**Kick-off: enclosed diesel standby generator set**

Hospitals, waterworks and cold stores in our region need power within seconds when the mains fails. We will build a weatherproof diesel standby set that stands outdoors beside the building, about 300 a year. The works cost, engine included, should stay below US$85,000.

**Output.** 250 kW at 0.8 power factor, 277/480 V, three phases, 60 Hz. It must feed at least 1,000 A into a short circuit, so that the site's breakers trip.

**Starting.** A contact on site calls for the start. The set must be ready for load 10 seconds later, in air from −20 to 40 °C.

**Fuel.** 18 hours at 250 kW without refuelling, from fuel carried in the unit. A leak must be held and signalled. The fuel space and whatever holds its leaks must each pass an air test at 35 kPa.

**Size and mass.** With its doors shut it may take up 4.3 m by 1.45 m, and 3.1 m in height while running. Site cranes lift 6,000 kg.

**Engine.** Our supply contract fixes it: a turbocharged 14-litre six, 347 kW at 1,800 rpm, started at 24 V, with an SAE J617 number 1 housing and an SAE J620 size 14 flywheel. The alternator is ours to design.

**Site connections.** The set stands on a flat concrete slab. Load cables are single-core, with two-hole NEMA lugs (14.3 mm holes at 44.45 mm). The fuel filler is 2 in NPT.

**Safety and service.** The set stands unattended in the rain, so IP23, and it must lock. Nobody may reach live or moving parts without a tool. Filters, belts and batteries must come out without taking down a wall.

---

## What 250 kW asks of the shaft

The site's load draws 250,000 / (0.8 × √3 × 480) = 376 A. The engine allows more, so I rate the alternator at 300 kW, or 451 A. With about 20 kW of alternator losses and 11 kW for the fan, that takes 331 kW of the 347. Four poles at 1,800 rpm give 60 Hz. Full engine torque is 347,000 / 188.5 = 1,840 N m.

At 250 kW the shaft delivers about 280 kW. At 0.215 kg/kWh and 0.84 kg/L that burns 72 L/h, so 18 hours need 1,300 L.

## Fuel under the set

Spread over the full 4.3 m by 3.1 m beside the set, this fuel needs only 0.1 m of width. But such a tank would block one side, and both are needed for service: the oil filters sit on the right, the batteries and fuel filters on the left. At an end, 1.45 m by 3.1 m, it would add 0.3 m, and cover either the radiator's outlet or the control panel. The tank therefore becomes the base, 565 mm high.

The inner tank measures 3,191 × 1,080 × 490 mm inside, or 1,689 L. The dip tubes end 40 mm above its floor, which leaves 138 L behind, and 20 mm of air at the top costs 69 L. About 1,480 L are usable.

An outer tank catches leaks. The dry gap is 25 mm at the sides and 20 mm below, and a float switch at its rear signals fuel. One deck closes both tanks.

The air test sets the structure. As a 5 mm strip clamped across 1,080 mm, the deck would see 0.035 × 1,080² / 12 / 4.17 = 816 MPa. Six baffles, welded to it through slots, cut the longest bay to 543 mm and the stress to 206 MPa, against a yield of 235. Below, eight square tubes carry the inner tank, and slot welds tie the outer floor to them.

## One bearing, and the engine as the other

A two-bearing alternator needs a second bearing, a flexible coupling and an alignment on every set. I bolt the alternator to the flywheel housing through a cast adaptor, and let the crankshaft carry the rotor's front end. Four 1.5 mm spring steel discs join hub and flywheel. Eight bolts on the 438.15 mm circle share 1,840 / 0.219 = 8.4 kN, about 1.05 kN each.

A 6314 bearing carries the rear end. Its outer ring slides in a cartridge with 2 mm of float each way, so the engine alone sets the rotor's place along the shaft.

The stator core, 600 mm in diameter and 430 mm long, is pressed into eight bars bored together with the frame's registers. That keeps the 2 mm air gap even. Eight pins back the press fit. Cooling air passes between the bars.

Engine and alternator stand on four rubber mounts rated at 1,200 kg. They carry about 2,700 kg, whose centre I estimate 500 mm ahead of the rear pair. With 1,755 mm between the pairs, each rear mount takes 2,700 × 1,255 / 1,755 / 2 = 965 kg.

## A field that outlives a short circuit

A regulator fed from the main output loses its supply when a fault pulls the voltage down. I put a small permanent magnet generator on the shaft's end. It feeds the regulator whatever the output does, and the regulator feeds a brushless exciter. I estimate 1,350 A sustained, still to be tested.

The output runs through 40 × 10 mm copper bars, at 451 / 400 = 1.1 A/mm², or 1.6 where they narrow to 29 mm at the breaker, and a 500 A breaker. The load bars end in the two-hole pads that the site's lugs need.

## Air out at the front, exhaust lying down

The radiator sheds an estimated 240 kW. A 914 mm pusher fan moves 9 m³/s through it, which warms the air by 240 / (9 × 1.1) = 24 K. Air enters through louvres in the sides and the rear.

The muffler is 1,400 mm long. Upright on the 2,314 mm roof it would reach 3.7 m, so it lies under a hood at 2,515 mm. A flanged bellows joins it to the engine. The bellows slopes across the set, so the engine's roll works it mostly along its length.

## Doors wide enough for a battery

Each side has a pair of louvred doors in an opening 1,886 mm wide. They swing 170 degrees and lock. Inside, a slotted cage covers fan and belts. Its slots are 8 mm wide. The two halves of its back slide out through the doors after five screws each. Live bars sit behind screwed covers, and the instrument doors need a screwdriver.

## Folded steel, because of the price

Panels with pressed-in louvres would need large press tools, spread over only 300 sets a year. I build louvres from laser-cut, folded blades instead: 75 a set, of one profile in two lengths. The housing is 2 mm sheet, powder coated, with 1.5 mm blades. Tank and skid are 5 and 6 mm mild steel, welded and painted. Repeats save set-ups: the six crossmembers are alike, and so are the two side halves of the fan cage.

Adaptor, end bracket, hub, blower, bearing cartridge and cap are sand cast, which suits this volume and asks for draft and machining stock. The radiator's tanks are folded brass, soldered to a bought core.

Bought complete are the engine, fan, starter, radiator core, air cleaner, bellows, mounts, batteries, breaker, instruments, latches, hinges and the tank's caps, gauge and leak switch. A 2.5 kW heater keeps the engine's coolant warm for cold starts.

## From the tank upward

1. Weld the tank, air test both spaces, paint it, and bolt on the welded skid.
2. Fit mounts, batteries and radiator.
3. Weld and bore the alternator frame, press in the wound stator, then insert the balanced rotor and close both ends.
4. Couple alternator and engine, and lower them together onto the mounts.
5. Add the fan cage, pipes, output box and wiring.
6. Add walls, belt guards, muffler, doors and roof, then run the set.

## Check against the brief

- **250 kW, 480 V, 60 Hz:** rated 300 kW; to be tested. At 300 kW the engine has only about 16 kW left.
- **1,000 A into a fault:** estimated 1,350 A; to be tested.
- **Ready in 10 s, −20 to 40 °C:** to be tested, both the cold start and the cooling. The site's start contact has its terminals. Nothing charges the batteries on standby: a mains-fed 24 V charger must be added, and isn't in the model yet.
- **18 hours:** about 20 by calculation; consumption to be tested.
- **Leak held and signalled:** met for the tank, by the outer tank and the float switch. Missed for the fuel hoses above the deck, whose leaks nothing catches. Before release these hoses and their fittings must get closed jackets that drain into the outer tank, to its float switch, and pass the same air test. Still to be worked out are the jackets' seals at the engine's ports, which rock with the engine, and their drain through the deck. The model has no jackets yet.
- **35 kPa:** to be tested. The 206 MPa are for a plain strip, and the stress rises locally at the baffles' tabs. Only 4 × 60 mm of each baffle hold the deck, so before release the peak must be worked out and, above 235 MPa, the tabs lengthened.
- **Size:** met, at 3,820 × 1,290 mm and about 2,760 mm with the rain flap open, within 4,300 × 1,450 × 3,100 mm.
- **6,000 kg:** estimated at 5,000 kg dry; to be weighed. A full tank adds nearly 1,400 kg and breaks the limit, so the set is lifted drained.
- **Engine, slab, lugs and filler:** met. Housing and flywheel joints are SAE 1 and 14, two flat channels take eight anchors, the pads' 14.3 mm holes lie 44.45 mm apart, and the filler is 2 in NPT.
- **IP23 and guarding:** to be tested with spray and probe.
- **Locking:** met for the doors, but not yet for the roof hatch, which still needs its padlocks. Wing nuts press the roof hatch over the radiator cap onto its seal, but any hand can undo them, and the coolant under that cap is hot and at pressure. Two steel eyes, welded to the roof, therefore pass through the hatch, each for a padlock that is to come with the set and isn't modelled yet. The eyes' 9 mm holes end 16.5 mm above the roof and the hatch's top lies at 5.5 mm, so an 8 mm shackle lets it rise 16.5 − 8 − 5.5 = 3 mm. Tilted, with the seal squashed flat, one edge rises 2 × 3 + 3.5 = 9.5 mm, too little for a hand.
- **Service:** met for filters and batteries, through the 1,886 mm door openings, with two drawbacks. The front battery must come out before the rear one. The air cleaner, 450 mm long, has only about 300 mm free behind it, so it must be unbolted and taken out whole to change its element. The fan belts must pass the blades in a 15 mm gap to the shroud; this is still to be tried, and if it fails the shroud must be split.
- **US$85,000:** not costed. Folded panels, repeated pieces and the single bearing serve it, but the sum, engine included, must be worked out before release.

One more trade-off is the air cleaner's bracket. I estimate its first mode at 55 Hz, between the shaft's 30 Hz and the firing's 90 Hz. A stiffer stand would move it towards the firing frequency, so I leave it there and will measure it. If it proves to lie near 60 Hz, twice the shaft's, the bracket's gussets must change.

design.py (build123d, millimetres) builds the pieces and their assembly, and ends with product, the parts list, where each made piece names the folder of its shop programs. Its other words: bodies: what moves as one, the first standing still; joins: how the copies of a body hold; joints: a tree, each at 0 in the pose drawn; stops: copies that meet at the end of a range; loops: pins that close a linkage; couples: gears, screws, belts and cables; order: each copy with the way it comes from, and how far; show: about six seconds of the product at work; stands: false if it is held, hung or bolted down; mounted: what a wall, door or bench holds; carries: the load of its use; yearly: how many are made in a year; spec: the ratings, loads, sizes and flows of such a product; drives: what moves each axis; harnesses: wires and cables with their ends, holds and runs, cut to length. Part 1 of 10:

FILE: design.py
"""Enclosed diesel standby generator set: 300 kW, 375 kVA, 277/480 V, 60 Hz, 1800 rpm, on a double-wall base tank.

x runs from the rear face of the housing to the radiator. Right (-y) and left (+y) are as seen from the rear.
"""

import functools
import math

from build123d import *


# Main sizes
HALF_W = 635
LENGTH = 3652  # of the housing
TANK_H = 565
SKID_TOP = 800
WALL_TOP = 2062
EAVE = 2266
ROOF_TOP = 2314
HOOD_TOP = 2515
CRANK_Z = 1100
SAE_X = 1770  # face of the flywheel housing

# Holes for fasteners
CLEAR = {4: 4.5, 5: 5.5, 6: 6.6, 8: 9, 10: 11, 12: 13.5, 16: 17.5}
PITCH = {4: 0.7, 5: 0.8, 6: 1, 8: 1.25, 10: 1.5, 12: 1.75, 16: 2}
TAP_DRILL = {4: 3.3, 5: 4.2, 6: 5, 8: 6.8, 10: 8.5, 12: 10.2, 16: 14}
DRILL_POINT = 0.3  # of the diameter
PILOT, SMALL_PILOT = 6.4, 3.8  # for tapping screws ST8 and ST4.8
NPT_1_HALF, NPT_2, NPT_4 = 48.3, 60.3, 114.3  # pipe threads to ASME B1.20.1
NPT_MAKE_UP = 18  # how far they go in, wrench tight
G_HALF, G_HALF_DRILL = 20.95, 19.15  # fuel ports to ISO 1179-1, sealed on their face
PIPE_PITCH = {G_HALF: 1.814, NPT_1_HALF: 2.209, NPT_2: 2.209, NPT_4: 3.175}

# Base tank
TANK_X0, TANK_X1 = 50, 3730
TANK_T = 5
TANK_WEB = 575  # outer face of the side channels' webs
TANK_IN = TANK_WEB - TANK_T
TANK_END_SET = 12  # the ends lie this far inside the channels
TANK_END_LIP = 40
DECK_Z = 535
FLOOR_Z = 10
BULKHEAD_X = 300  # behind it lies the open bay for the load cables
DECK_X1 = TANK_X1 - TANK_END_SET - TANK_END_LIP
RIB_PAIRS, RIB_GAP, RIB_SNIPE = (1110, 2778), 125, 8
ANCHOR_X, ANCHOR_D, ANCHOR_Y = (118, *RIB_PAIRS, 3662), 22, 607
SKID_BOLT_X, SKID_BOLT_Y, SKID_SPARE_X = (1205, 2875), 595, 2730
WELD_NUT = (24, 13)  # M16 to DIN 929: across flats and height
END_PORT = (-170, 338)  # y, z
PORT_L, PORT_NECK_D, PORT_NECK_L, PORT_BELL_D, PORT_BELL_Z, PORT_COLLAR_D, PORT_COLLAR_L = 64, 38, 13, 62, 29, 68, 20
PORT_THROAT_R, PORT_BELL_R, PORT_EDGE = 8, 24, 1.5
PORT_BORE, PORT_SOCKET_L, PORT_THREAD_L = 25, 26, 21
PLUG_PROUD, PLUG_SQUARE, PLUG_SQUARE_H = 7, 32, 19
INNER_X0, INNER_L, INNER_HALF, INNER_T = 440, 3220, 545, 5
SPACER, SPACER_WALL, SPACER_HALF = 20, 2, 525  # square tubes under the inner tank
INNER_Z = FLOOR_Z + TANK_T + SPACER
INNER_H = DECK_Z - TANK_T - INNER_Z
BAFFLE_X = (900, 1350, 1790, 2230, 2670, 3105)
INNER_END_X = (INNER_X0 + TANK_END_SET, INNER_X0 + INNER_L - TANK_END_SET)
SPACER_X = BAFFLE_X + INNER_END_X
FLOOR_SLOT, FLOOR_SLOTS, FLOOR_SLOT_PITCH = (12, 80), 7, 150  # slot welds tie the floor to each spacer
BAFFLE_TAB, BAFFLE_TAB_Y, TAB_PLAY = 60, (-360, -120, 120, 360), 0.4  # welded in slots of the deck
BAFFLE_HOLE, BAFFLE_HOLE_PITCH, BAFFLE_SNIPE = 200, 340, 60
COUPLING_D, COUPLING_L = 76, 64
VENT_COUPLING_D, VENT_COUPLING_L = 132, 40
RISER_L, VENT_RISER_L, RISER_WALL, RISER_THREAD_L = 320, 1790, 3.9, 26  # the vent rises into the hood, and ends outdoors in its rear mouth
VENT_ELBOW_REACH, VENT_ELBOW_D, VENT_BAND_D, VENT_BAND_L, VENT_NIPPLE_L = 57, 70, 76, 12, 76  # elbow to ASME B16.3, nipple to ASTM A733
VENT_CAP_L, VENT_MESH, VENT_GROMMET_HOLE, VENT_GROMMET_D = 20, (12, 13), 70, 82
VENT_LINE_Z = DECK_Z + COUPLING_L + VENT_RISER_L + VENT_ELBOW_REACH - 2 * NPT_MAKE_UP
DIP_BOSS_D, DIP_BOSS_L, DIP_THREAD_L, DIP_D, DIP_WALL, DIP_L = 36, 40, 16, 16, 1.5, 475
DIP_SPIGOT_D, DIP_SPIGOT_L = 24, 4  # it locates the boss in the deck for welding
FILL_AT, GAUGE_AT, VENT_AT, LEAK_AT = (1870, -470), (1720, -470), (1480, -505), (372, -100)
RELIEF_AT = ((2425, -420), (372, 300))  # emergency vents of the inner and the outer tank
DIP_AT = ((1820, 470), (1700, 470))  # fuel supply and return

# Skid
SKID_L = 3686
SKID_H = SKID_TOP - TANK_H
SKID_T, SKID_R = 6, 8
SKID_WEB = 565  # outer face of the rails' webs
SKID_IN = SKID_WEB - SKID_T
SKID_TAPER = 52  # of the lower flange's ends
LIFT_X, LIFT_Z, LIFT_W, LIFT_H = (1058, 1196, 2982), 654, 76, 116
TOW_X, TOW_Z, TOW_D = (105, 1985, 3610), 683, 54
EARTH_STUD = (1425, 705)  # x, z
SKID_END_H, SKID_END_LIP = 176, 40
CROSS_W, CROSS_H, CROSS_TOP = 160, 105, 685
FOOT_X, FRONT_X, RADIATOR_CROSS_X, BATTERY_X = 1350, 3105, 3500, (2150, 2700)
CROSS_X = (600, FOOT_X, *BATTERY_X, FRONT_X, RADIATOR_CROSS_X)
MOUNT_Y, MOUNT_H, MOUNT_HOLES = 300, 60, 146
MOUNT_TOP = CROSS_TOP + MOUNT_H
SUPPORT_W, SUPPORT_H, SUPPORT_HALF, SUPPORT_T, SUPPORT_R, SUPPORT_BOLT_Y = 100, 140, 340, 8, 10, 130
TRAY_L, TRAY_W, TRAY_H, TRAY_Y, BRACKET_T = 520, 284, 30, 375, 3
BATTERY_L, BATTERY_W, BATTERY_H = 527, 283, 225  # group 8D
TIE_SPAN, TIE_BAR_W, TIE_BAR_H, TIE_ROD_L = 324, 44, 20, 260  # battery hold-down
POST_AT, POST_D, POST_H, CLAMP_STUD = (-225, 95), {"plus": 19.5, "minus": 17.9}, 17, (34, 0, 14)  # EN 50342-2, taper 1 in 9
CLAMP_STUD_L, STARTER_STUD_L, CHARGE_STUD_L, BOOT_T = 20, 25, 20, 2  # the live 24 V studs wear boots
CROSS_CLIP_Y, INLET_BOX, GAUGE_PLUG_AT, LEAK_PLUG_Z = (-130, -425), (110, 90, 70), (0, 21, 46), 44
LOOM_BAR_D, LOOM_BAR_AT, LOOM_BAR_TIE_X, DECK_TIE_AT = 10, (-144, 664), (800, 975, 1150), (1580, -250)  # the tank's loom is tied along them
LOOM_BAR_L = CROSS_X[1] - CROSS_X[0] - CROSS_W

# Housing
SHEET = 2
BEND = 2 * SHEET  # outside radius of its folds
WALL_H = WALL_TOP - SKID_TOP
WALL_MID = (WALL_TOP + SKID_TOP) / 2
WALL_DEEP, WALL_HOLE = 40, 22  # depth of the returns, and of the holes in them
BAY_X0, BAY_W = 222, 864  # opening for an access door over a vent panel
DOORS_X0, DOORS_X1 = 1290, 3176  # opening for a pair of louvred doors
DOORS_W = DOORS_X1 - DOORS_X0
POST_W = DOORS_X0 - BAY_X0 - BAY_W
POST_X = DOORS_X0 - POST_W / 2
FRONT_PANEL_W = LENGTH - DOORS_X1
JAMB_HOLES, JAMB_SLOT = (-569, -369, -169, 0, 169, 369, 569), 8.5  # from the wall's middle
DOOR_HINGE_HOLES, ACCESS_HINGE_HOLES, VENT_HOLES = (-569, -369, 0, 369, 569), (-200, 0, 200), (-569, -369, 0)
CORNER_BOLTS, POST_BOLTS, FRONT_BOLTS = (70, 170), (-55, 55), (-420, -240, -70)  # along the top and bottom flanges
WALL_BOLT_X = (*CORNER_BOLTS, *(POST_X + u for u in POST_BOLTS), *(LENGTH + u for u in FRONT_BOLTS))
ROOF_HALF = 575
RAIL_FLANGE, RAIL_R, UPSTAND_TOP = 64, 4, 2305
ROOF_LIP = ROOF_TOP - EAVE - RAIL_R
ROOF_SCREW_Z, ROOF_END_SCREW_Z = 2285, 2290
ROOF_END_SCREW_Y = (-510, -170, 170, 510)
HEADER_SCREW_X, HEADER_SCREW_Z, HEADER_TAB = 23, (2087, 2164, 2241), 45
HOOD_X0, HOOD_X1, HOOD_LIP = 1318, 3180, 25
HOOD_END_SET, HOOD_END_TAB, HOOD_END_SILL = 85, 40, 120
HOOD_SCREW_SET, HOOD_SCREW_Z = 64, 2461
HOOD_SCREW_X = tuple(HOOD_X0 + HOOD_SCREW_SET + k * (HOOD_X1 - HOOD_X0 - 2 * HOOD_SCREW_SET) / 4 for k in range(5))
FRONT_ROOF_SCREW_X, REAR_ROOF_SCREW_X = (3232, 3417, 3602), (50, 455, 860, 1265)
SILL_SCREW_SET, SILL_SCREW_Y = 18, range(-525, 526, 150)  # the hood's ends to the roof
FOAM_T, FOAM_SQUEEZED, SILL_SEAL_W, SILL_PLAY, SEALANT_BEAD = 5, 3.5, 30, 0.5, 8  # closed-cell EPDM under the sills and the hatch
SILL_Z = ROOF_TOP + FOAM_SQUEEZED
HOOD_END_H, HOOD_IN = HOOD_TOP - SHEET - SILL_Z, ROOF_HALF - SHEET
HATCH_X, HATCH_HOLE, HATCH_R, HATCH_LAP, HATCH_STUD_SPAN = 3510, (210, 220), 25, 28, 140  # a hand's way to the radiator cap
HATCH_STUDS = [(i * HATCH_STUD_SPAN / 2, k * (HATCH_HOLE[1] + HATCH_LAP) / 2) for i in (-1, 1) for k in (-1, 1)]
HATCH_EYE, HATCH_EYE_HOLE = (20, 22), (12, 9)  # width and height; the hole's height and diameter, for a shackle of 8
HATCH_EYES = [(k * (HATCH_HOLE[0] + HATCH_LAP) / 2, 0) for k in (-1, 1)]

# Louvres and doors
LOUVRE_Z0, LOUVRE_PITCH = 843, 76  # lower edge of the lowest blade
BLADE_T, BLADE_FACE, BLADE_RISE, BLADE_DEEP, BLADE_H = 1.5, 42, 10, 30, 86
DOOR_BLADES, VENT_BLADES = 15, 5
DOOR_GAP = 8  # above and below
DOOR_SWING = 170
DOOR_Z0, DOOR_H = SKID_TOP + DOOR_GAP, WALL_H - 2 * DOOR_GAP
DOOR_BLADE_L, BLADE_SET = 833, 10
STILE_W, STILE_WALL, LATCH_STILE_W, MEETING_LIP = 20, 1.5, 153, 28
KNUCKLE = 10  # of the piano hinges
DOOR_HINGE_L, ACCESS_HINGE_L = 1240, 470
BLADE_U = KNUCKLE + STILE_W
LATCH_U = BLADE_U + DOOR_BLADE_L + LATCH_STILE_W / 2
LATCH_Z = (1983, 934)
LATCH_CUT, LATCH_SCREWS = (101, 63), ((-40, 40), (40, 40), (-40, -42), (40, -42))
LATCH_EDGE, LATCH_BOLT_TIP, LATCH_BOLT_DEEP, LATCH_CATCH = 47, 66, 23, 9
PADDLE_PIVOT, PADDLE_ARM, PADDLE_LIFT = (18, -8), 21, 40
KEEPER_HALF, KEEPER_REACH, KEEPER_DEEP, KEEPER_BACK_H = 35, 90, 63, 45
KEEPER_BOLTS, BUFFER_U, BUFFER_Z = ((-22, 42), (22, 42)), 68, 28
VENT_TOP, VENT_HEM, VENT_STOP_H = 1540, 14, 20
ACCESS_Z, ACCESS_H, ACCESS_DEEP, ACCESS_GAP = 1800, 514, 25, 3
ACCESS_W = BAY_W - KNUCKLE - ACCESS_GAP
HANDLE_U, HANDLE_CUT, HANDLE_SCREW_R, HANDLE_EDGE = 90, 94, 56, 64

# Discharge grille
GRILLE_HALF, GRILLE_Z0, GRILLE_Z1, GRILLE_OUT = 445, 812, 2060, 40
GRILLE_H = GRILLE_Z1 - GRILLE_Z0
GRILLE_FLANGE = 95
GRILLE_SCREW_Y, GRILLE_SCREW_Z = 500, tuple(977 + 235 * k for k in range(5))
GRILLE_END_SCREW_Y, GRILLE_END_SCREW_SET = 524, 32
GRILLE_SCREWS = [(GRILLE_SCREW_Y, z) for z in GRILLE_SCREW_Z] + [(GRILLE_END_SCREW_Y, z) for z in (GRILLE_Z0 + GRILLE_END_SCREW_SET, GRILLE_Z1 - GRILLE_END_SCREW_SET)]
GRILLE_CORNER_SCREW, GRILLE_TAB = (17, 15), 28
WIRE_D, WIRE_Z0, WIRE_PITCH, WIRES = 5, 859, 38, 31
BAR_W, BAR_T, BAR_L, BAR_Z, BAR_PITCH, BAR_HOLES = 16, 3, 1176, 1442, 310, (-385, 0, 385)
BAR_X = GRILLE_OUT - WIRE_D / 2 - BAR_W / 2  # the wires lie half sunk in the bars

# Engine: from the face of the flywheel housing, on the crank's axis
BORE, THROW, ROD_L, DECK, LINER_D, LINER_Z = 140, 76, 305, 480, 160, 190
CYLINDER_PITCH, HEAD_L = 185, 366
CYLINDER_X = tuple(740 + CYLINDER_PITCH * (2.5 - k) for k in range(6))
CRANK_ANGLES = (30, 150, 270, 270, 150, 30)  # firing order 1-5-3-6-2-4
SAE_BORE, SAE_CIRCLE, SAE_BOLTS = 511.2, 530.2, 12  # SAE J617 housing 1
DISC_D, DISC_CIRCLE, DISC_BOLTS, DISC_SET = 466.7, 438.15, 8, 25.4  # SAE J620 flywheel 14
STARTER_Y, STARTER_CIRCLE, PINION_THROW = 275, 152, 22
RING_TEETH, PINION_TEETH, GEAR_MODULE, ADDENDUM, DEDENDUM, PRESSURE_ANGLE, BACKLASH = 118, 12, 4.23, 3.2, 4, 20, 0.6  # SAE J543, stub teeth of 6/8 pitch
PINION_X, CLUTCH_D, CLUTCH_L, CLUTCH_SLEEVE_D, STARTER_SHAFT_D = (108, 128), 56, 45, 24, 16
TURBO_Y, TURBO_Z, TURBO_INLET_X, EXHAUST_X = -260, 720, 540, 990
EXHAUST_SLOPE, EXHAUST_REACH, TURBO_FLANGE_T = 34, 70, 18  # the outlet points across the engine at the muffler's axis, so that the engine's roll works the bellows along its length
CRANK_PULLEY_D, FAN_PULLEY_D, IDLER_PULLEY_D, CHARGE_PULLEY_D = 190, 250, 125, 80
CRANK_NOSE, CRANK_KEY = (80, 1380, 1470), (22, 45)  # diameter and ends of the nose; width of its key, and its top above the axis
FAN_RISE, FAN_BELT_X, FAN_X, FAN_D, FAN_CIRCLE = 425, (1461, 1480, 1499), 1600, 914, 76
FAN_BLADES, FAN_BLADE_T, FAN_CAMBER, FAN_SECTIONS = 8, 4, 0.06, ((120, 115, 44), (290, 160, 30), (460, 190, 22))  # radius, chord, and angle to the plane of rotation
CASE_BACK, CASE_FACE, CASE_R = 1310, 1365, 40  # of the gear case
CASE_OUTLINE, FAN_BRACKET = ((-170, -215), (170, -215), (300, 190), (290, 340), (130, 400), (-250, 400), (-250, 120)), ((-70, 70), (300, FAN_RISE + 70))
IDLER_PIVOT, IDLER_ARM, IDLER_ANGLE, IDLER_SWING, IDLER_CLAMP, EAR_T = (-115, 355), 165, 258, (-14, 24), (85, 230), 14  # it swings out to tighten the fan belts, and in to free them
CHARGE_REACH, CHARGE_ANGLE, CHARGE_BELT_X = 424, 30, 1438
CHARGE_AT = (CHARGE_REACH * math.cos(math.radians(CHARGE_ANGLE)), CHARGE_REACH * math.sin(math.radians(CHARGE_ANGLE)))
CHARGE_EAR_R, CHARGE_EAR_ANGLE, CHARGE_SWING, STRAP_ANCHOR, STRAP_W, STRAP_T = 108, 85, (-16, 13), (275, 345), 30, 6  # it swings likewise, on its lower ear
WATER_OUT, WATER_IN = (1250, -200, 730), (1210, -400, 60)  # ends of the hose necks
OIL_FILTERS, FUEL_FILTERS = ((520, -265, 210), (670, -265, 210)), ((400, 235, 400), (520, 235, 400))
FUEL_PORTS = ((345, 235, 420), (140, 90, 560))  # where the supply and the return hose end
FUEL_BORE, HEATER_BORE, LINE_WALL, BARB_L, BARB_HEX_H = 13, 16, 4, 28, 8
HEATER_D, HEATER_L, HEATER_RISE, HEATER_INLET_Z, HEATER_OUTLET_Y, HEATER_HOSE_R, HEATER_LOOP = 100, 300, 75, 45, -20, 60, 100
COLD_PORT, HOT_PORT = (CYLINDER_X[2], -192, 20), (CYLINDER_X[1], -148, 410)  # the heater draws from the block's drain, and its warm water rises to the top of the jacket
PUMP_AT, JACKET_INLET, HEAD_WATER, HEAD_PORT_AT, HEAD_PORT, RAIL_Y = (-245, 270), (1240, 320), (160, 95), (135, 118), (50, 12), -178  # the coolant's way through block and heads
STAY_Z, STAY_HALF, STAY_CLIP_Z, FUEL_CLIP = (690, 770, 1120), 70, 1095, 20  # holds the fuel hoses
CLIP_BAND, CLIP_WALL, CLIP_LEGS, CLIP_TAIL = 15, 2.8, 2.2, 8  # rubber-lined P-clips, DIN 3016
BLOCK_HALF, BLOCK_X0 = 190, 150
OIL_SENDER_AT, WATER_SENDER_AT, PICKUP_AT = (CYLINDER_X[2], BLOCK_HALF, 40), (1250, -250, 630), (95, 0, 280)
PICKUP_GAP = 0.9  # to the tips of the ring gear's teeth
PICKUP_REACH = PICKUP_AT[2] - RING_TEETH * GEAR_MODULE / 2 - ADDENDUM - PICKUP_GAP
OIL_HEAT_AT, PLUG_DEEP, SENDER_L = (CYLINDER_X[3], BLOCK_HALF, 40), 14, {"oil": 50, "heat": 18, "speed": 45}
LOOM_BOSS_Z, LOOM_CLIP_X, FUSE_X, BLOCK_EARTH_X, CLIP_TAP_L = 180, (260, 480, 780, 1060), 620, (700, 940), 14  # tapped pads along the block's left side
JACKET_CLIP_AT, EYE_CLIP_AT, PUMP_CLIP_AT = (1255, 140, 410), (1310, 0, 590), (1110, 312, 290)
EARTH_BOSS_AT, EARTH_BOSS_D, EARTH_TAP_L = (620, 212, -48), 36, 24  # for the strap from the starter's return stud
SOLENOID_PLUG_AT, GOVERNOR_PLUG_AT, CHARGE_STUD_AT, START_TAB_AT = (1040, 273, 415), (1132, 290, 425), (1215, 30, 20), (370, 44, 118)
LOOM_RAIL_Y, LOOM_RAIL_Z, LOOM_RAIL_W, LOOM_RAIL_LEG, LOOM_RAIL_BOLT_Z, LOOM_RAIL_CLIP_X = 100, 1560, 50, 60, 1520, (1290, 1560, 1830)  # from the output box to the block
CLEANER_D, CLEANER_X0, CLEANER_L, CLEANER_BOLT_X, CLEANER_BASE, INTAKE_D = 380, -270, 450, (35, 115), 200, 127
INTAKE_X, INTAKE_L, CLAMP_SET = 200, 375, 16
CLEANER_PAD_Z, CLEANER_PAD_Y, CLEANER_BOLT_SPAN, CLEANER_BRACKET_X, CLEANER_BRACKET_Y = 300, -110, 70, (4, 146), -188
CLEANER_RISE, GUSSET_REACH, GUSSET_SET, GUSSET_TOE = TURBO_Z - CLEANER_BASE - CLEANER_PAD_Z, 140, 9, 12

# Radiator
CORE_X, CORE_DEEP, CORE_HALF, CORE_Z0, CORE_H = 3555, 130, 450, 850, 1200
CORE_BOLT_Z, SHROUD_BOLT_Z = (100, 430, 770, 1100), (50, 420, 790)
WATER_TANK_W, WATER_TANK_H, WATER_TANK_HALF, HEADER_W, HEADER_RIM, BRASS_T = 130, 130, 444, 148, 30, 3  # the top tank has 5 L above its inlet for the coolant to swell into
TROUGH_DEEP, SOLDER_GAP, WATER_END_HALF = 15, 0.1, WATER_TANK_W / 2 + BRASS_T  # the tanks' walls stand in troughs of the headers
WATER_STAY_D, WATER_STAY_L, WATER_STAY_RISE, WATER_STAY_Y = 6, WATER_TANK_W + 4, 70, range(-350, 351, 100)  # they tie the two walls together against the cap's pressure
HOSE_BORE, HOSE_WALL, HOSE_LAP, HOSE_R, NECK_L, NECK_SET, NECK_RISE, NECK_BORE = 63.5, 5, 50, 127, 65, 5, 50, 58
HOSE_STRETCH = 1.5  # the hoses are this much smaller than their necks
HOSE_BEAD = ((-0.5, 0), (1.25, 4), (1.25, 7), (0, 9))  # SAE J1231: height over the neck, and distance from its end
FILLER_D, FILLER_H, FILLER_BORE, FILLER_FLANGE, FILLER_WAIST, FILLER_THREAD_L, FILLER_PITCH = 57, 35, 44, (65, 3), 52, 8, 2
FILLER_THROAT, FILLER_SEAT = 34, 25  # the cap's valve shuts on a seat this far down
OVERFLOW_D, OVERFLOW_WALL, OVERFLOW_R, OVERFLOW_RISE, OVERFLOW_DROP, OVERFLOW_CLIP_X, OVERFLOW_CLIP_Z = 8, 1, 24, 18, 1440, 15, (150, 950)
OVERFLOW_CLIP_HOLE = 8  # the clips' M6 bolts pass freely through the side into the core
SIDE_W, SIDE_FLANGE, SIDE_H = 150, 90, CORE_Z0 + CORE_H + WATER_TANK_H - CROSS_TOP
SIDE_FOOT_HOLES = ((-45, 25), (-12, 25))
BRACE_W, BRACE_H, BRACE_T, BRACE_TAB, BRACE_BOLT_SET, BRACE_BOLT_X, BRACE_BOLT_Z = 44, 25, 4, 40, 24, 20, 1160  # two stays, from the radiator's top to the engine's front crossmember
SHROUD_X, SHROUD_HALF, SHROUD_SCREW_Y, SHROUD_RING_L, TIP_GAP = 3380, 490, 518, 50, 15
GUARD_T, GUARD_GAP, GUARD_OVERLAP, GUARD_LAP, GUARD_FLANGE, GUARD_FLANGE_Y = 3, 8, 12, 45, 36, 200  # the engine rocks within the gap
GUARD_HALF_H, GUARD_SCREW_Z, GUARD_SCREW_SET, BELT_GUARD_SCREW_Y, BELT_GUARD_SCREW_Z = 570, (-450, 0, 450), 20, 240, (-440, 110, 440)
GUARD_Z, GUARD_DEEP = MOUNT_TOP + SUPPORT_H + GUARD_GAP + GUARD_HALF_H, SHROUD_X - SAE_X - CASE_FACE - GUARD_GAP - GUARD_T
GUARD_SLOT, GUARD_SLOT_PITCH, GUARD_ROWS, BELT_GUARD_SLOTS = (100, 8), (106, 11), (100, 42), (4, 97)  # ISO 13857: slots of 8 stay 20 from what moves
CHARGER_OPENING, CHARGER_GUARD, CHARGER_GUARD_BORE = (160, 486, 80, 344), ((-160, 135), (-160, 160), 60), 161
DRAIN_AT, DRAIN_BOSS_D, DRAIN_BOSS_L, DRAIN_SPIGOT, DRAIN_THREAD = (380, -76), 28, 12, (20, 3), 12

# Tail pipe, where it leaves the hood
STACK_X, STACK_Y, STACK_TOP, STACK_HOLE = 2075, 260, 2610, 146

# Exhaust
MUFFLER_D, MUFFLER_L, MUFFLER_X0, MUFFLER_Y, MUFFLER_Z, MUFFLER_T, MUFFLER_HEAD_SET = 356, 1400, 1500, STACK_Y, 2310, 2, 8
MUFFLER_BAFFLES, TRANSFER_L, TRANSFER_HOLE, TRANSFER_X = (450, 950), 760, 20, range(-180, 181, 60)
TRANSFER_Y, RETURN_SET = 80, 30  # the gas runs to the rear chamber on the right, and back to the middle one on the left
EXHAUST_D, EXHAUST_WALL, EXHAUST_FLANGE_D, EXHAUST_FLANGE_T, EXHAUST_CIRCLE = 127, 2, 220, 10, 190
BELLOWS_L, BELLOWS_WAVES, BELLOWS_PITCH, GASKET_T, STUB_L, TAIL_ROOT = 350, 28, 11, 1.5, 160, 155
BLANKET_T, BLANKET_PLAY = 20, 3
UPSTAND_H, STORM_COLLAR = 15, (170, 36, 12)  # round the tail pipe's hole; the collar's diameter, and the heights of its cone and its band
BEARER_X, BEARER_W, BEARER_H, BEARER_HALF, BEARER_SCREW_Y = (1800, 2560), 80, 45, 620, 583
CRADLE_HALF, CRADLE_H, CRADLE_SCREWS, BEARER_SLOT = 220, 135, 400, 21  # the slots set the muffler to the unstrained bellows

# Alternator: z runs along the shaft from the SAE face to the rear, y is up
CAST_STOCK, DRAFT = 5, 1.5  # on the machined faces, and on the raw walls, of the sand castings
DISC_T, DISCS, HUB_CIRCLE, HUB_BOLTS, HUB_PILOT = 1.5, 4, 164, 8, 126
HUB_Z0, HUB_Z1, HUB_FLANGE_D, HUB_FLANGE_T, HUB_D, CLAMP_RING_T = DISCS * DISC_T - DISC_SET, 85, 200, 38, 170, 8
HUB_TAP_L, BLOWER_TAP_L = 30, 24
BLOWER_D, BLOWER_EYE, BLOWER_T, BLOWER_H, BLOWER_BLADES, BLOWER_BLADE_T, BLOWER_CIRCLE = 590, 340, 10, 78, 13, 8, 142
BLOWER_PAD_D, BLOWER_LEAD = 190, 50
ADAPTOR_L, ADAPTOR_D, ADAPTOR_WALL, ADAPTOR_BORE, ADAPTOR_FACE_T, ADAPTOR_FLANGE_T, SPIGOT_L = 190, 672, 12, 480, 16, 20, 5
WINDOW_Z, WINDOW_W, ADAPTOR_SEAT_D = (30, 150), 414, 564
SCREEN_T, SCREEN_ANGLE, SCREEN_SCREW_ANGLE, SCREEN_SLOTS, SCREEN_SLOT, SCREEN_ROW_PITCH = 2, 44.5, 42, 37, (8, 54), 58  # ISO 13857, as in the fan guard
FRAME_D, FRAME_BORE, FRAME_Z1, FRAME_SEAT_D, FRAME_SEAT_L = 656, 640, 1000, 643, 8
RING_T, DRIVE_RING_D, DRIVE_CIRCLE, END_RING_BORE, END_CIRCLE = 22, 734, 704, 586, 613
LANDING_BARS, LANDING_W, LANDING_T, LANDING_LEAD, LANDING_STOP, LANDING_TAP_L, PLUG_WELD_D, PLUG_WELD_PITCH = 8, 30, 25, (1, 10), 20, 12, 16, 150
STATOR_PRESS, STATOR_PIN_D, STATOR_PIN_L, STATOR_PIN_Z = 0.1, 10, 40, 455  # the core is pressed into the bored bars, and pinned to each against a short circuit's torque
LEAD_HOLE_Z, LEAD_HOLE, LEAD_HOLE_R = 830, (200, 130), 25
HAND_HOLE_Z, HAND_HOLE = 905, (180, 130)  # one in each side, to the diodes; the skirt's side panels cover them
AIR_BAFFLE_BORE, AIR_BAFFLE_GAP = 470, 5  # its collar runs this close to the blower's blades
AIR_BAFFLE_D, AIR_BAFFLE_T, AIR_BAFFLE_PLAY, AIR_BAFFLE_CIRCLE, SPIGOT_BORE = 634, 3, 2, 617, 629  # it is screwed to the landing bars, clear of the adaptor's spigot
FOOT_L, FOOT_W, FOOT_T, FOOT_RIB_T, FOOT_RIB_SPAN = 240, 150, 20, 12, 160
FOOT_DROP = CRANK_Z - MOUNT_TOP
FOOT_EARTH_AT = (45, -45)
EYE_Z, EYE_W, EYE_H, EYE_HOLE = 470, 110, 100, 45
SADDLE_Z, SADDLE_HALF, SADDLE_TOP, SADDLE_H, SADDLE_LIP, SADDLE_BOLTS = (610, 930), 270, 360, 170, 55, (-230, 230)
BOX_BEARER_L, BOX_BEARER_W, BOX_BEARER_H, BOX_BEARER_BOLTS = 590, 55, 100, ((-255, 35), (255, 35))  # welded on the saddles' ends, they reach to the box's end walls
STATOR_D, STATOR_BORE, CORE_Z, CORE_L, AIR_GAP = 600, 420, 315, 430, 2
STATOR_SLOTS = (48, 13, 213, 245)  # count, width, inner and outer radius
STATOR_ENDS = (216, 262, 100)  # inner and outer radius and length of the end turns
SLOT_MOUTH, END_TURN_GAP, LINER_T, LINER_CUFF, SLOT_WEDGE = 3.5, 6, 0.5, 5, (2, 12.8)
POLE_W, SHOE_W, SHOE_R, YOKE_D, FIELD_COIL_R, FIELD_COIL_T = 136, 240, 160, 220, 116, 44
POLE_WRAP_T, POLE_FLANGE_T, COIL_NOSE, COIL_BAR = 1, 2, 4, (15, 80)  # insulation between coil and pole, and the bar that carries the end turns
EPOXY_T = 0.2  # coat in the slots and round the poles of the exciter's and the pilot exciter's cores
COIL_WEDGE_R, COIL_WEDGE_L, COIL_WEDGE_SPAN = 128, 60, 200
BALANCE_D, BALANCE_BORE, BALANCE_T, BALANCE_GAP, BALANCE_BOLT_SPAN, BALANCE_TAP_L = 400, 316, 8, 3, 50, 15  # a ring at each end of the poles
BALANCE_CIRCLE, BALANCE_PLACES, BALANCE_WEIGHT, BALANCE_ANGLES = 374, 24, (22, 8), ((75, 90), (150,))  # each weight with its bolt gives 6 g m; the balancing run decides their places
CLEAT_RING_D, CLEAT_RING_T, CLEAT_D = 208, 12, 6.5
LEAD_CLEATS = ((((-77, 35), 340), ((-23, 79), 160)), (((92, 14), 270),))  # of the two field leads: each cleat's screw, and the way from it to its loop
DAMPER_D, DAMPER_R, DAMPER_ANGLES, DAMPER_PLATE_T = 10, 197, (-18, -6, 6, 18), 3
DAMPER_L = CORE_L + 2 * DAMPER_PLATE_T + 4
PRESS, LIGHT_PRESS = 0.04, 0.02  # interference of the shrunk and pressed seats
EXCITER_Z, EXCITER_L, EXCITER_D, EXCITER_BORE, EXCITER_GAP, EXCITER_CIRCLE = 830, 60, 350, 232, 1, 326
EXCITER_POLES, EXCITER_POLE_W, EXCITER_SHOE_W, EXCITER_YOKE_R, EXCITER_COIL = 8, 40, 64, 150, (124, 143, 14)
EXCITER_SLOTS, EXCITER_ENDS = (24, 11, 88, 112), (84, 114, 24)
EXCITER_VENTS, EXCITER_VENT_D, FIELD_LEAD_R = 6, 14, 64
RECTIFIER_Z, RECTIFIER_D, RECTIFIER_T, SINK_T, SINK_R, SINK_GAP, DIODE_R = 928, 226, 12, 10, (50, 96), 24, 72
ARMATURE_LEAD_R, ARMATURE_LEAD_HOLE, FIELD_LEAD_HOLE, SINK_NOTCH = 104, 8, 18, (72, 24)
DIODE_ANGLES, SINK_SCREW_ANGLES, VARISTOR_SPAN, VARISTOR_R = (60, 90, 120), (35, 145), 40, 80
BEARING_Z, BEARING_BORE, BEARING_D, BEARING_W, END_FLOAT = 1000, 70, 150, 35, 2  # 6314
BEARING_PLAY, O_RING_D, O_RING_GROOVE = 0.03, 3, (2.4, 4)  # the outer ring slides in an H7 seat, and an O-ring keeps it from creeping round
CIRCLIP_GROOVE = (67, 2.65)  # DIN 471
CARTRIDGE_Z, CARTRIDGE_D, CARTRIDGE_FLANGE_D, CARTRIDGE_CIRCLE, CAP_Z, CAP_T, CAP_CIRCLE = 985, 186, 230, 209, 1040, 8, 168
CARTRIDGE_TAP_L = 16
BRACKET_WALL, BRACKET_BOSS_T, BRACKET_WINDOW, BRACKET_SPOKE, BRACKET_RELIEF, BRACKET_RIB = 16, 28, (192, 272), 70, 2, (10, 30)
POST_SIZE, POST_R, POST_LIP, POST_TAP_L = (36, 30), 169, 8, 24
PMG_Z, PMG_L, PMG_D, PMG_BORE, PMG_CIRCLE, PMG_SEAT_D, PMG_SEAT_BORE = 1075, 30, 274, 162, 256, 292, 238
PMG_SLOTS, PMG_ENDS = (24, 11, 84, 106), (84, 110, 17)
PMG_HUB_D, MAGNETS, MAGNET_T, MAGNET_ANGLE = 140, 8, 10, 36
PMG_DOWEL, DOWEL_D, DOWEL_L, DOWEL_HOLE_L, PMG_SOCKET, PMG_TAP_L, PMG_LEAD_HOLE, PMG_LEAD_Z = (0, 19), 6, 20, 11, (84, 10), 20, 16, 1039
COVER_Z0, COVER_Z1, COVER_T, COVER_SCREW_Z = 1050, 1140, 1.5, 1062
COVER_R, COVER_BEND = PMG_SEAT_D / 2 + 0.1, 10
SHAFT_D = (100, 110, 120, 136, 100, 90, 84, BEARING_BORE + LIGHT_PRESS, 60)  # hub, blower, poles, collar, neck, exciter, rectifier, bearing (m5), pilot exciter
SHAFT_Z = (-15, HUB_Z1, CORE_Z - 15, CORE_Z + CORE_L, CORE_Z + CORE_L + 25, EXCITER_Z, RECTIFIER_Z, BEARING_Z, CAP_Z + 10, 1066)
SHAFT_ROOTS, SHAFT_RELIEF, SHAFT_TAP_L = (1.6, 3, 0, 8, 0, 0.8, 0, 2), (4, 0.4), 26  # a shoulder without a radius has a relief groove, DIN 509
KEYS = {"hub": (28, 16, 80, 35, SHAFT_D[0]), "core": (32, 18, 360, CORE_Z + CORE_L / 2, SHAFT_D[2]), "exciter": (25, 14, 50, EXCITER_Z + EXCITER_L / 2 + 2, SHAFT_D[5])}  # DIN 6885: width, height, length, middle, shaft

# Output box
BOX_X0, BOX_L, BOX_HALF, BOX_Z0, BOX_H, BOX_LIP = 600, 600, 450, CRANK_Z + SADDLE_TOP, 720, 32
SKIRT_GAP, SKIRT_FRONT_SCREW_Z, APRON_CLIP_Z = 3, 320, (-50, -340, -630)  # a skirt as high as the box shuts in the alternator's rear end
BOX_SCREW_SET, BOX_SCREW_Z, BOX_END_SCREW_Y, BOX_SIDE_GAP = 19, (60, 360, 660), (-390, 0, 390), 2
INLET_SLOT, INLET_SLOT_PITCH, INLET_ROWS, INLET_Z0 = (230, 11), (260, 20), (12, 28, 28), -630
GLAND_PLATE, GLAND_PLATE_AT, GLAND_PLATE_LAP = (240, 300), (-290, -225), 30
CABLE_HOLE = (260, -388, 440, 84)  # middle and size
BREAKER_AT = (250, -328, 355)  # on the face of its plate
BREAKER_PLATE_Z, BREAKER_PLATE_SCREW_Z, BREAKER_WINDOW = (45, 630), (90, 350, 600), (60, 90)
POLE_PITCH, PAD_Y, BREAKER_HOLES, BARRIER = 45, 113.5, (45, 180), (170, 330, 3)
BUS_W, BUS_T, BUS_TONGUE, BUS_PITCH, BUS_END, BUS_CRANK = 40, 10, 29, 90, 340, (134, 178)
INSULATOR_Y, INSULATOR_H, NEUTRAL_X = 238, 40, 190
BUS_KNEE, BUS_R, BUS_LEG, CT_SET, TAP_SET, LUG_SET = 295, 12, 202, 73, 135, 180  # the line bars reach back over the plate
CT_SIZE, CT_TOP, TRIP_LEADS_AT, TRIP_GLAND_AT = (70, 89), 52.5, (70, 30, 25), (125, -60)
LEAD_BOARD, LEAD_BOARD_SCREWS, LEAD_D, LEAD_ROWS, LEAD_PITCH, EXCITATION_HOLE = (170, 280, 6), (55, 125), 20.5, (10, 42), 30, (-45, 10)
DUCT_SIZE, DUCT_DROP = (69, 104), 46  # half its length and width
TERMINAL_Y, TERMINAL_Z, TERMINAL_H, TERMINAL_T, TERMINAL_SET, TERMINAL_LEG = -50, 410, 200, 10, 6, 30  # the reconnection board
LINE_LEADS, LINKED_LEADS, STAR_LEADS = (1, 2, 3), ((4, 7), (5, 8), (6, 9)), (10, 11, 12)  # twelve leads to NEMA MG 1, in series star
LANES, LANE_PITCH, LINK_Z = (4, 7, 1, 5, 8, 2, 6, 9, 3, *STAR_LEADS), 42, 440
LACING_D, LACING_SPAN, LACING_Z = 10, 32, (335, 485)
SPRING_WASHER = (29, 13, 3)  # conical, DIN 6796, pressed flat: it keeps the bar joints tight as the board and the copper creep
TAP_FUSE_D, TAP_FUSE_L, TAP_FUSE_STUD_L, TAP_FUSE_ENTRY = 20, 62, 8, 54  # the sensing fuses are screwed straight into the line bars
CT_T, CT_WINDOW, CT_LUG, CT_SCREWS = 30, (40.5, 10.5), (12, 22), ((0, -5), (0, 35))
NEMA_D, NEMA_Y = 14.3, (278, 322.45)  # two-hole pad to NEMA CC 1
EARTH_BAR_AT, EARTH_BAR_L, EARTH_BAR_HOLES = (-185, -190), 200, (-40, 0, 40)

# Control box: x across its front, y into it
CONTROL_W, CONTROL_H, CONTROL_DEEP, CONTROL_Z, BOBBIN_H = 640, 440, 200, 1580, 30
BOBBINS = ((60, 50), (580, 50), (60, 390), (580, 390))
BACK_LIP, BACK_SCREW_SET, BACK_SCREW_Z = 25, 14, (50, 220, 390)
LOOM_HOLE, LOOM_AT = 40, ((200, 42), (440, 42))
GROMMET_D, GROMMET_BORE, GROMMET_LIP = 46, 32, 3
PANEL_W, PANEL_H, PANEL_DEEP, MULLION_W = 306, 430, 15, 40
PANEL_HINGE_L, PANEL_HINGE_HOLES = 400, (-160, 0, 160)
INSTRUMENT_Z = (-135, -45, 45, 135)
METER_U, METER_CUT, GAUGE_U, GAUGE_CUT = -90, 68, -70, 52.5  # IEC 61554 cut-out
DEVICE_HOLE, TRIM_HOLE, LOCK_HOLE, LOCK_U = 22.3, 10.5, 19.5, 119  # IEC 60947-5-1 for 22.3
PHASE_AT, TRIM_AT, RUN_AT, RESET_AT, PANEL_LAMP_AT, STOP_AT, TACHO_AT = (30, 45), (30, 135), (6, 70), (46, 70), (26, 145), (95, -135), (10, -135)
LAMPS_AT, LAMPS_CUT, HOURS_AT, HOURS_CUT = (95, 80), (40, 184), (95, -55), (45, 22)
REGULATOR, MONITOR = (190, 330, 150, 120), (450, 330, 150, 120)  # middle and size of the boards
PILOT_BRIDGE_AT, PILOT_BRIDGE, PILOT_BRIDGE_H, PILOT_TAB_H, PILOT_TAB_ROW, PILOT_TAB_PITCH = (80, 160), 28.5, 10, 22, 10, 10  # D-63 case, on the back plate that cools it
BOARD_T, BOARD_HOLE, BOARD_HOLE_SET, STANDOFF_H, STANDOFF_D = 1.6, 4.3, 7, 12, 7.1
RAIL_AT, RAIL_L, RAIL_SCREWS = (320, 145), 400, 375
RAIL_MODULE = 18  # a breaker's pole, to DIN 43880
RAIL_DEVICES = {  # width, height, depth, height of the nose, depth of the shoulders
    "End stop": (8, 46, 28, 20, 20), "Rail terminal": (6.2, 47.7, 42, 33.4, 31.5), "Earth terminal": (6.2, 47.7, 42, 33.4, 31.5),
    "Field breaker": (2 * RAIL_MODULE, 82, 66, 45, 44), "Interface relay": (6.2, 90, 76, 60, 50),
}
RAIL_ROWS = {  # by where each begins: the devices, and what they carry; a stroke parts the poles of one device
    140: (("End stop", "A"), ("Rail terminal", "P2 P3 P4"), ("Field breaker", "FIELD-/FIELD+"), ("Rail terminal", "V1 V2 V3 CT1 CT2 CT3 CT0 CT0B CT0C CT0D"), ("Earth terminal", "CT_PE PE"), ("End stop", "B")),
    440: (("End stop", "C"), ("Rail terminal", "GND AUTO CALL AUX"), ("Interface relay", "TRIP ALARM"), ("Earth terminal", "DOOR_PE"), ("End stop", "D")),
}
CT_STAR, BRIDGE_PIN, BRIDGE_DEEP, BRIDGE_BACK = ("CT0", "CT0B", "CT0C", "CT0D"), (3, 2), 14, 4  # bridged terminals: a clamp for each transformer's return, and one for their earth link
TANK_GLAND_AT, GLAND_HOLE, GLAND_BORE, GLAND_H, DOOR_STUD_AT, TIE_MOUNT = (465, 130), 16.2, 6, 22, (-20, -185), (19, 5)
INSTRUMENT_DEEP, METER_STRIP, GAUGE_TABS, CAM_BLOCK, CAM_DECK, LAMPS_DEEP, HOURS_DEEP, PANEL_LAMP_DEEP = 45, (16, 54, 12), (12, 8), (43, 76), 10, 35, 40, 25
JAMB_TIE, TRUNK_Z = (80, 220), 228

# Nets on the boards' connectors, from pin 1 on
LAMPS = ("RUNNING", "NOT_IN_AUTO", "LOW_OIL", "HOT_ENGINE", "OVERSPEED", "OVERCRANK", "NO_SPEED", "LOW_FUEL", "FUEL_LEAK", "STOPPED", "COOLING_DOWN", "FAULT")
PILOT_NETS = ("P2", "P3", "P4")
REGULATOR_PINS = {"J1": ("0V", "FIELD+"), "J2": ("FIELD+", "FIELD-"), "J3": ("TRIM", "0V"), "J4": ("V1", "V2")}
MONITOR_PINS = {
    "J1": ("BAT+", "START", "RUN", "RUN", "OIL_LOW", "SPEED", "GND", "GND", "GND", "OIL_BAR", "WATER_DEG", "OIL_DEG", "WATER_HOT", "GND"),  # engine; 6, 7 and 14 take the pickup's pair and its screen
    "J2": ("FUEL_LOW", "LEAK", "GND", "GND"),  # tank
    "J3": ("+24V", "SAFE", "CALL", "AUTO", "GAUGES", "GND", "OIL_BAR", "WATER_DEG", "OIL_DEG", "SPEED"),  # engine door
    "J4": (*("LAMP_" + lamp for lamp in LAMPS), "+24V", "RESET"),  # annunciator and reset switch
    "J5": ("AUTO", "CALL", "AUX", "TRIP", "ALARM", "GND"),  # terminal rail
}


# Features that the pieces are built from. A section across X is drawn in (y, z), across Y in (x, z), across Z in (x, y).
ADD, CUT, KEEP = Mode.ADD, Mode.SUBTRACT, Mode.INTERSECT
ALONG = {"X": (1, 0, 0), "Y": (0, 1, 0), "Z": (0, 0, 1)}
SIDES = (-1, 1)
UP, DOWN, FRONT, REAR, RIGHT, LEFT = (0, 0, 1), (0, 0, -1), (1, 0, 0), (-1, 0, 0), (0, -1, 0), (0, 1, 0)


def across(axis, at):
    return {"X": Plane.YZ.offset(at), "Y": Plane.XZ.offset(-at), "Z": Plane.XY.offset(at)}[axis]


def polar(radius, angle):
    return (radius * math.cos(math.radians(angle)), radius * math.sin(math.radians(angle)))


def swung(pivot, radius, angle):
    return tuple(a + b for a, b in zip(pivot, polar(radius, angle)))


def circle_of(diameter, count, start=0):
    return [polar(diameter / 2, start + 360 * k / count) for k in range(count)]


def outline(points, radius=0):
    """A polygon. A third number in a point rounds that corner; radius rounds them all."""
    with BuildSketch(mode=Mode.PRIVATE) as sketch:
        Polygon(*[p[:2] for p in points], align=None)
        for u, v, r in (p for p in points if len(p) > 2):
            fillet(sketch.vertices().sort_by_distance((u, v, 0))[0], r)
        if radius:
            fillet(sketch.vertices(), radius)
    return sketch.sketch


def push(sketch, axis, start, end, mode=ADD):
    """Extrudes a section along an axis."""
    extrude(across(axis, min(start, end)) * sketch, amount=abs(end - start), dir=ALONG[axis], mode=mode)


def prism(axis, start, end, points, radius=0, mode=ADD):
    push(outline(points, radius), axis, start, end, mode)


def slab(axis, start, end, u, v, radius=0, mode=ADD):
    """A rectangle from u[0] to u[1] and v[0] to v[1], extruded."""
    prism(axis, start, end, [(u[0], v[0]), (u[1], v[0]), (u[1], v[1]), (u[0], v[1])], radius, mode)


def pads(axis, start, end, size, places, radius=0, mode=ADD):
    """Like rectangles about their middles, extruded."""
    with BuildSketch(mode=Mode.PRIVATE) as sketch:
        with Locations(*places):
            RectangleRounded(*size, radius) if radius else Rectangle(*size)
    push(sketch.sketch, axis, start, end, mode)


def boss(axis, start, end, diameter, places=((0, 0),), bore=0, mode=ADD):
    with BuildSketch(mode=Mode.PRIVATE) as sketch:
        with Locations(*places):
            Circle(diameter / 2)
            if bore:
                Circle(bore / 2, mode=CUT)
    push(sketch.sketch, axis, start, end, mode)


def holes(axis, start, end, diameter, places=((0, 0),)):
    boss(axis, start, end, diameter, places, mode=CUT)


def perforate(axis, start, end, size, places):
    """A field of like rectangular openings."""
    with Locations(across(axis, (start + end) / 2)):
        with Locations(*places):
            Box(*size, abs(end - start) + 2, mode=CUT)


def blind_taps(d, face, floor, places=((0, 0),)):
    """Tapped along z from a face, and drilled three pitches further."""
    holes("Z", face, floor, d, places)
    holes("Z", face, floor + math.copysign(3 * PITCH[d], floor - face), TAP_DRILL[d], places)


def drilled(d, face, floor, at):
    """A blind hole along z that ends in the drill's point."""
    turned([(0, face), (d / 2, face), (d / 2, floor), (0, floor + math.copysign(DRILL_POINT * d, floor - face))], at=(*at, 0), mode=CUT)


def hexagon(axis, start, end, flats, places=((0, 0),), mode=ADD):
    with BuildSketch(mode=Mode.PRIVATE) as sketch:
        with Locations(*places):
            RegularPolygon(flats / 2, 6, major_radius=False)
    push(sketch.sketch, axis, start, end, mode)

def turned(profile, axis="Z", at=(0, 0, 0), radius=0, mode=ADD):
    """Revolves a profile of (radius, length along the axis)."""
    way, out = Vector(ALONG[axis]), Vector(ALONG["Y" if axis == "X" else "X"])
    revolve(Plane(origin=at, x_dir=out, z_dir=out.cross(way)) * outline(profile, radius), Axis(at, way), mode=mode)


def ring(outside, inside=None):
    """Revolves the wall between two profiles, both rising along z; without the second it is solid."""
    turned([*outside, *(inside or [(0, outside[0][1]), (0, outside[-1][1])])[::-1]])


def band(r0, r1, z0, z1):
    return [(r0, z0), (r1, z0), (r1, z1), (r0, z1)]


def machined(cuts):
    """Turns a casting: away goes what lies outside or inside a profile, or within a closed one."""
    for kind, profile in cuts:
        far = {"outside": max(p[0] for p in profile) + 4 * CAST_STOCK, "inside": 0}.get(kind)
        turned(profile if far is None else [*profile, (far, profile[-1][1]), (far, profile[0][1])], mode=CUT)


def drafted(length):
    return length * math.tan(math.radians(DRAFT))


def fold(axis, start, end, points, t=SHEET, r=None):
    """Folded sheet: the points follow one face, the metal lies t to their left, and bends have the inside radius r."""
    r, face = r or t, [Vector(p) for p in points]
    ways = [(b - a).normalized() for a, b in zip(face, face[1:])]
    lefts = [Vector(-w.Y, w.X) for w in ways]
    back = [p + (m + n) * (t / (1 + m.dot(n))) for p, m, n in zip(face, [lefts[0], *lefts], [*lefts, lefts[-1]])]
    with BuildSketch(mode=Mode.PRIVATE) as section:
        Polygon(*[(p.X, p.Y) for p in face + back[::-1]], align=None)
        for k in range(1, len(face) - 1):
            outer, inner = (face[k], back[k]) if ways[k - 1].cross(ways[k]).Z > 0 else (back[k], face[k])
            fillet(section.vertices().sort_by_distance(inner)[0], r)
            fillet(section.vertices().sort_by_distance(outer)[0], r + t)
    push(section.sketch, axis, start, end)


def pipe(points, diameter, bore, radius, mode=ADD):
    """A tube along straight runs, with bends of one radius."""
    with BuildLine(mode=Mode.PRIVATE) as path:
        FilletPolyline(*points, radius=radius)
    with BuildSketch(Plane(origin=points[0], z_dir=Vector(points[1]) - Vector(points[0])), mode=Mode.PRIVATE) as section:
        Circle(diameter / 2)
        if bore:
            Circle(bore / 2, mode=CUT)
    sweep(section.sketch, path=path.wire(), mode=mode)


def tube(diameter, bore, length):
    with BuildPart() as piece:
        boss("Z", 0, length, diameter, bore=bore)
    return piece.part


def box_tube(axis, start, end, size, wall):
    """A hollow section that stands on the middle of one side."""
    pads(axis, start, end, size, [(0, size[1] / 2)], 1.5 * wall)
    pads(axis, start, end, (size[0] - 2 * wall, size[1] - 2 * wall), [(0, size[1] / 2)], 0.5 * wall, CUT)


def plug_socket(at, out, row, ways=2):
    """The shroud for a Deutsch DT plug, standing on a face."""
    wide, face = {2: 11, 4: 15.5, 6: 20}[ways], Plane(origin=at, z_dir=out, x_dir=row)
    extrude(face * outline(band(-wide / 2 - 2, wide / 2 + 2, -10, 10), 2), amount=PLUG_DEEP + 2)
    extrude(face.offset(2) * outline(band(-wide / 2 - 0.2, wide / 2 + 0.2, -8.2, 8.2)), amount=PLUG_DEEP, mode=CUT)
    with BuildSketch(mode=Mode.PRIVATE) as pins:
        with GridLocations(4.5, 4.5, 2, ways // 2):
            Circle(0.8)
    extrude(face.offset(2) * pins.sketch, amount=PLUG_DEEP - 1)


def other_hand(piece):
    with BuildPart() as mirrored:
        add(piece)
        mirror(about=Plane.XZ, mode=Mode.REPLACE)
    return mirrored.part


# Base tank
def make_tank_side_right():
    with BuildPart() as side:
        fold("X", TANK_X0, TANK_X1, [(-HALF_W, 0), (-TANK_IN, 0), (-TANK_IN, TANK_H), (-HALF_W, TANK_H)], TANK_T)
        holes("Z", 0, TANK_T, ANCHOR_D, [(x, -ANCHOR_Y) for x in ANCHOR_X])
        holes("Z", TANK_H - TANK_T, TANK_H, CLEAR[16], [(x, -SKID_BOLT_Y) for x in SKID_BOLT_X])
    return side.part


def make_tank_side_left():
    return other_hand(make_tank_side_right())


def make_tank_rib():
    wide, high = HALF_W - TANK_WEB, TANK_H - 2 * TANK_T
    with BuildPart() as rib:
        prism("X", -TANK_T / 2, TANK_T / 2, [(RIB_SNIPE, 0), (wide, 0), (wide, high), (RIB_SNIPE, high), (0, high - RIB_SNIPE), (0, RIB_SNIPE)])
    return rib.part


def make_tank_rear_end():
    with BuildPart() as end:
        fold("Y", -TANK_IN, TANK_IN, [(0, FLOOR_Z), (0, DECK_Z), (-TANK_END_LIP, DECK_Z)], TANK_T)
    return end.part


def make_tank_front_end():
    with BuildPart() as end:
        add(make_tank_rear_end())
        holes("X", -TANK_T, 0, PORT_BORE, [END_PORT])
    return end.part


def make_tank_floor():
    with BuildPart() as floor:
        slab("Z", 0, TANK_T, (BULKHEAD_X, TANK_X1 - TANK_END_SET - TANK_T), (-TANK_IN, TANK_IN))
        with BuildSketch():
            with Locations(*[(x, 0) for x in SPACER_X]):
                with GridLocations(0, FLOOR_SLOT_PITCH, 1, FLOOR_SLOTS):
                    SlotOverall(FLOOR_SLOT[1], FLOOR_SLOT[0], rotation=90)
        extrude(amount=TANK_T, mode=CUT)
    return floor.part


def make_tank_bulkhead():
    with BuildPart() as bulkhead:
        slab("X", 0, TANK_T, (-TANK_IN, TANK_IN), (FLOOR_Z + TANK_T, DECK_Z - TANK_T))
    return bulkhead.part


def make_tank_deck():
    with BuildPart() as deck:
        slab("Z", -TANK_T, 0, (BULKHEAD_X, DECK_X1), (-TANK_IN, TANK_IN))
        holes("Z", -TANK_T, 0, NPT_2 - 2 * RISER_WALL, [FILL_AT, VENT_AT, GAUGE_AT, LEAK_AT])
        holes("Z", -TANK_T, 0, NPT_4 - 12, RELIEF_AT)
        holes("Z", -TANK_T, 0, DIP_SPIGOT_D + TAB_PLAY, DIP_AT)
        pads("Z", -TANK_T, 0, (INNER_T + TAB_PLAY, BAFFLE_TAB + TAB_PLAY), [(x, y) for x in BAFFLE_X for y in BAFFLE_TAB_Y], mode=CUT)
    return deck.part


def make_inner_tank():
    with BuildPart() as shell:
        fold("X", 0, INNER_L, [(-INNER_HALF, INNER_H), (-INNER_HALF, 0), (INNER_HALF, 0), (INNER_HALF, INNER_H)], INNER_T)
    return shell.part


def make_inner_tank_end():
    half = INNER_HALF - INNER_T
    with BuildPart() as end:
        slab("X", -INNER_T / 2, INNER_T / 2, (-half, half), (INNER_T, INNER_H))
        fillet(end.edges().filter_by(Axis.X).group_by(Axis.Z)[0], INNER_T)
    return end.part
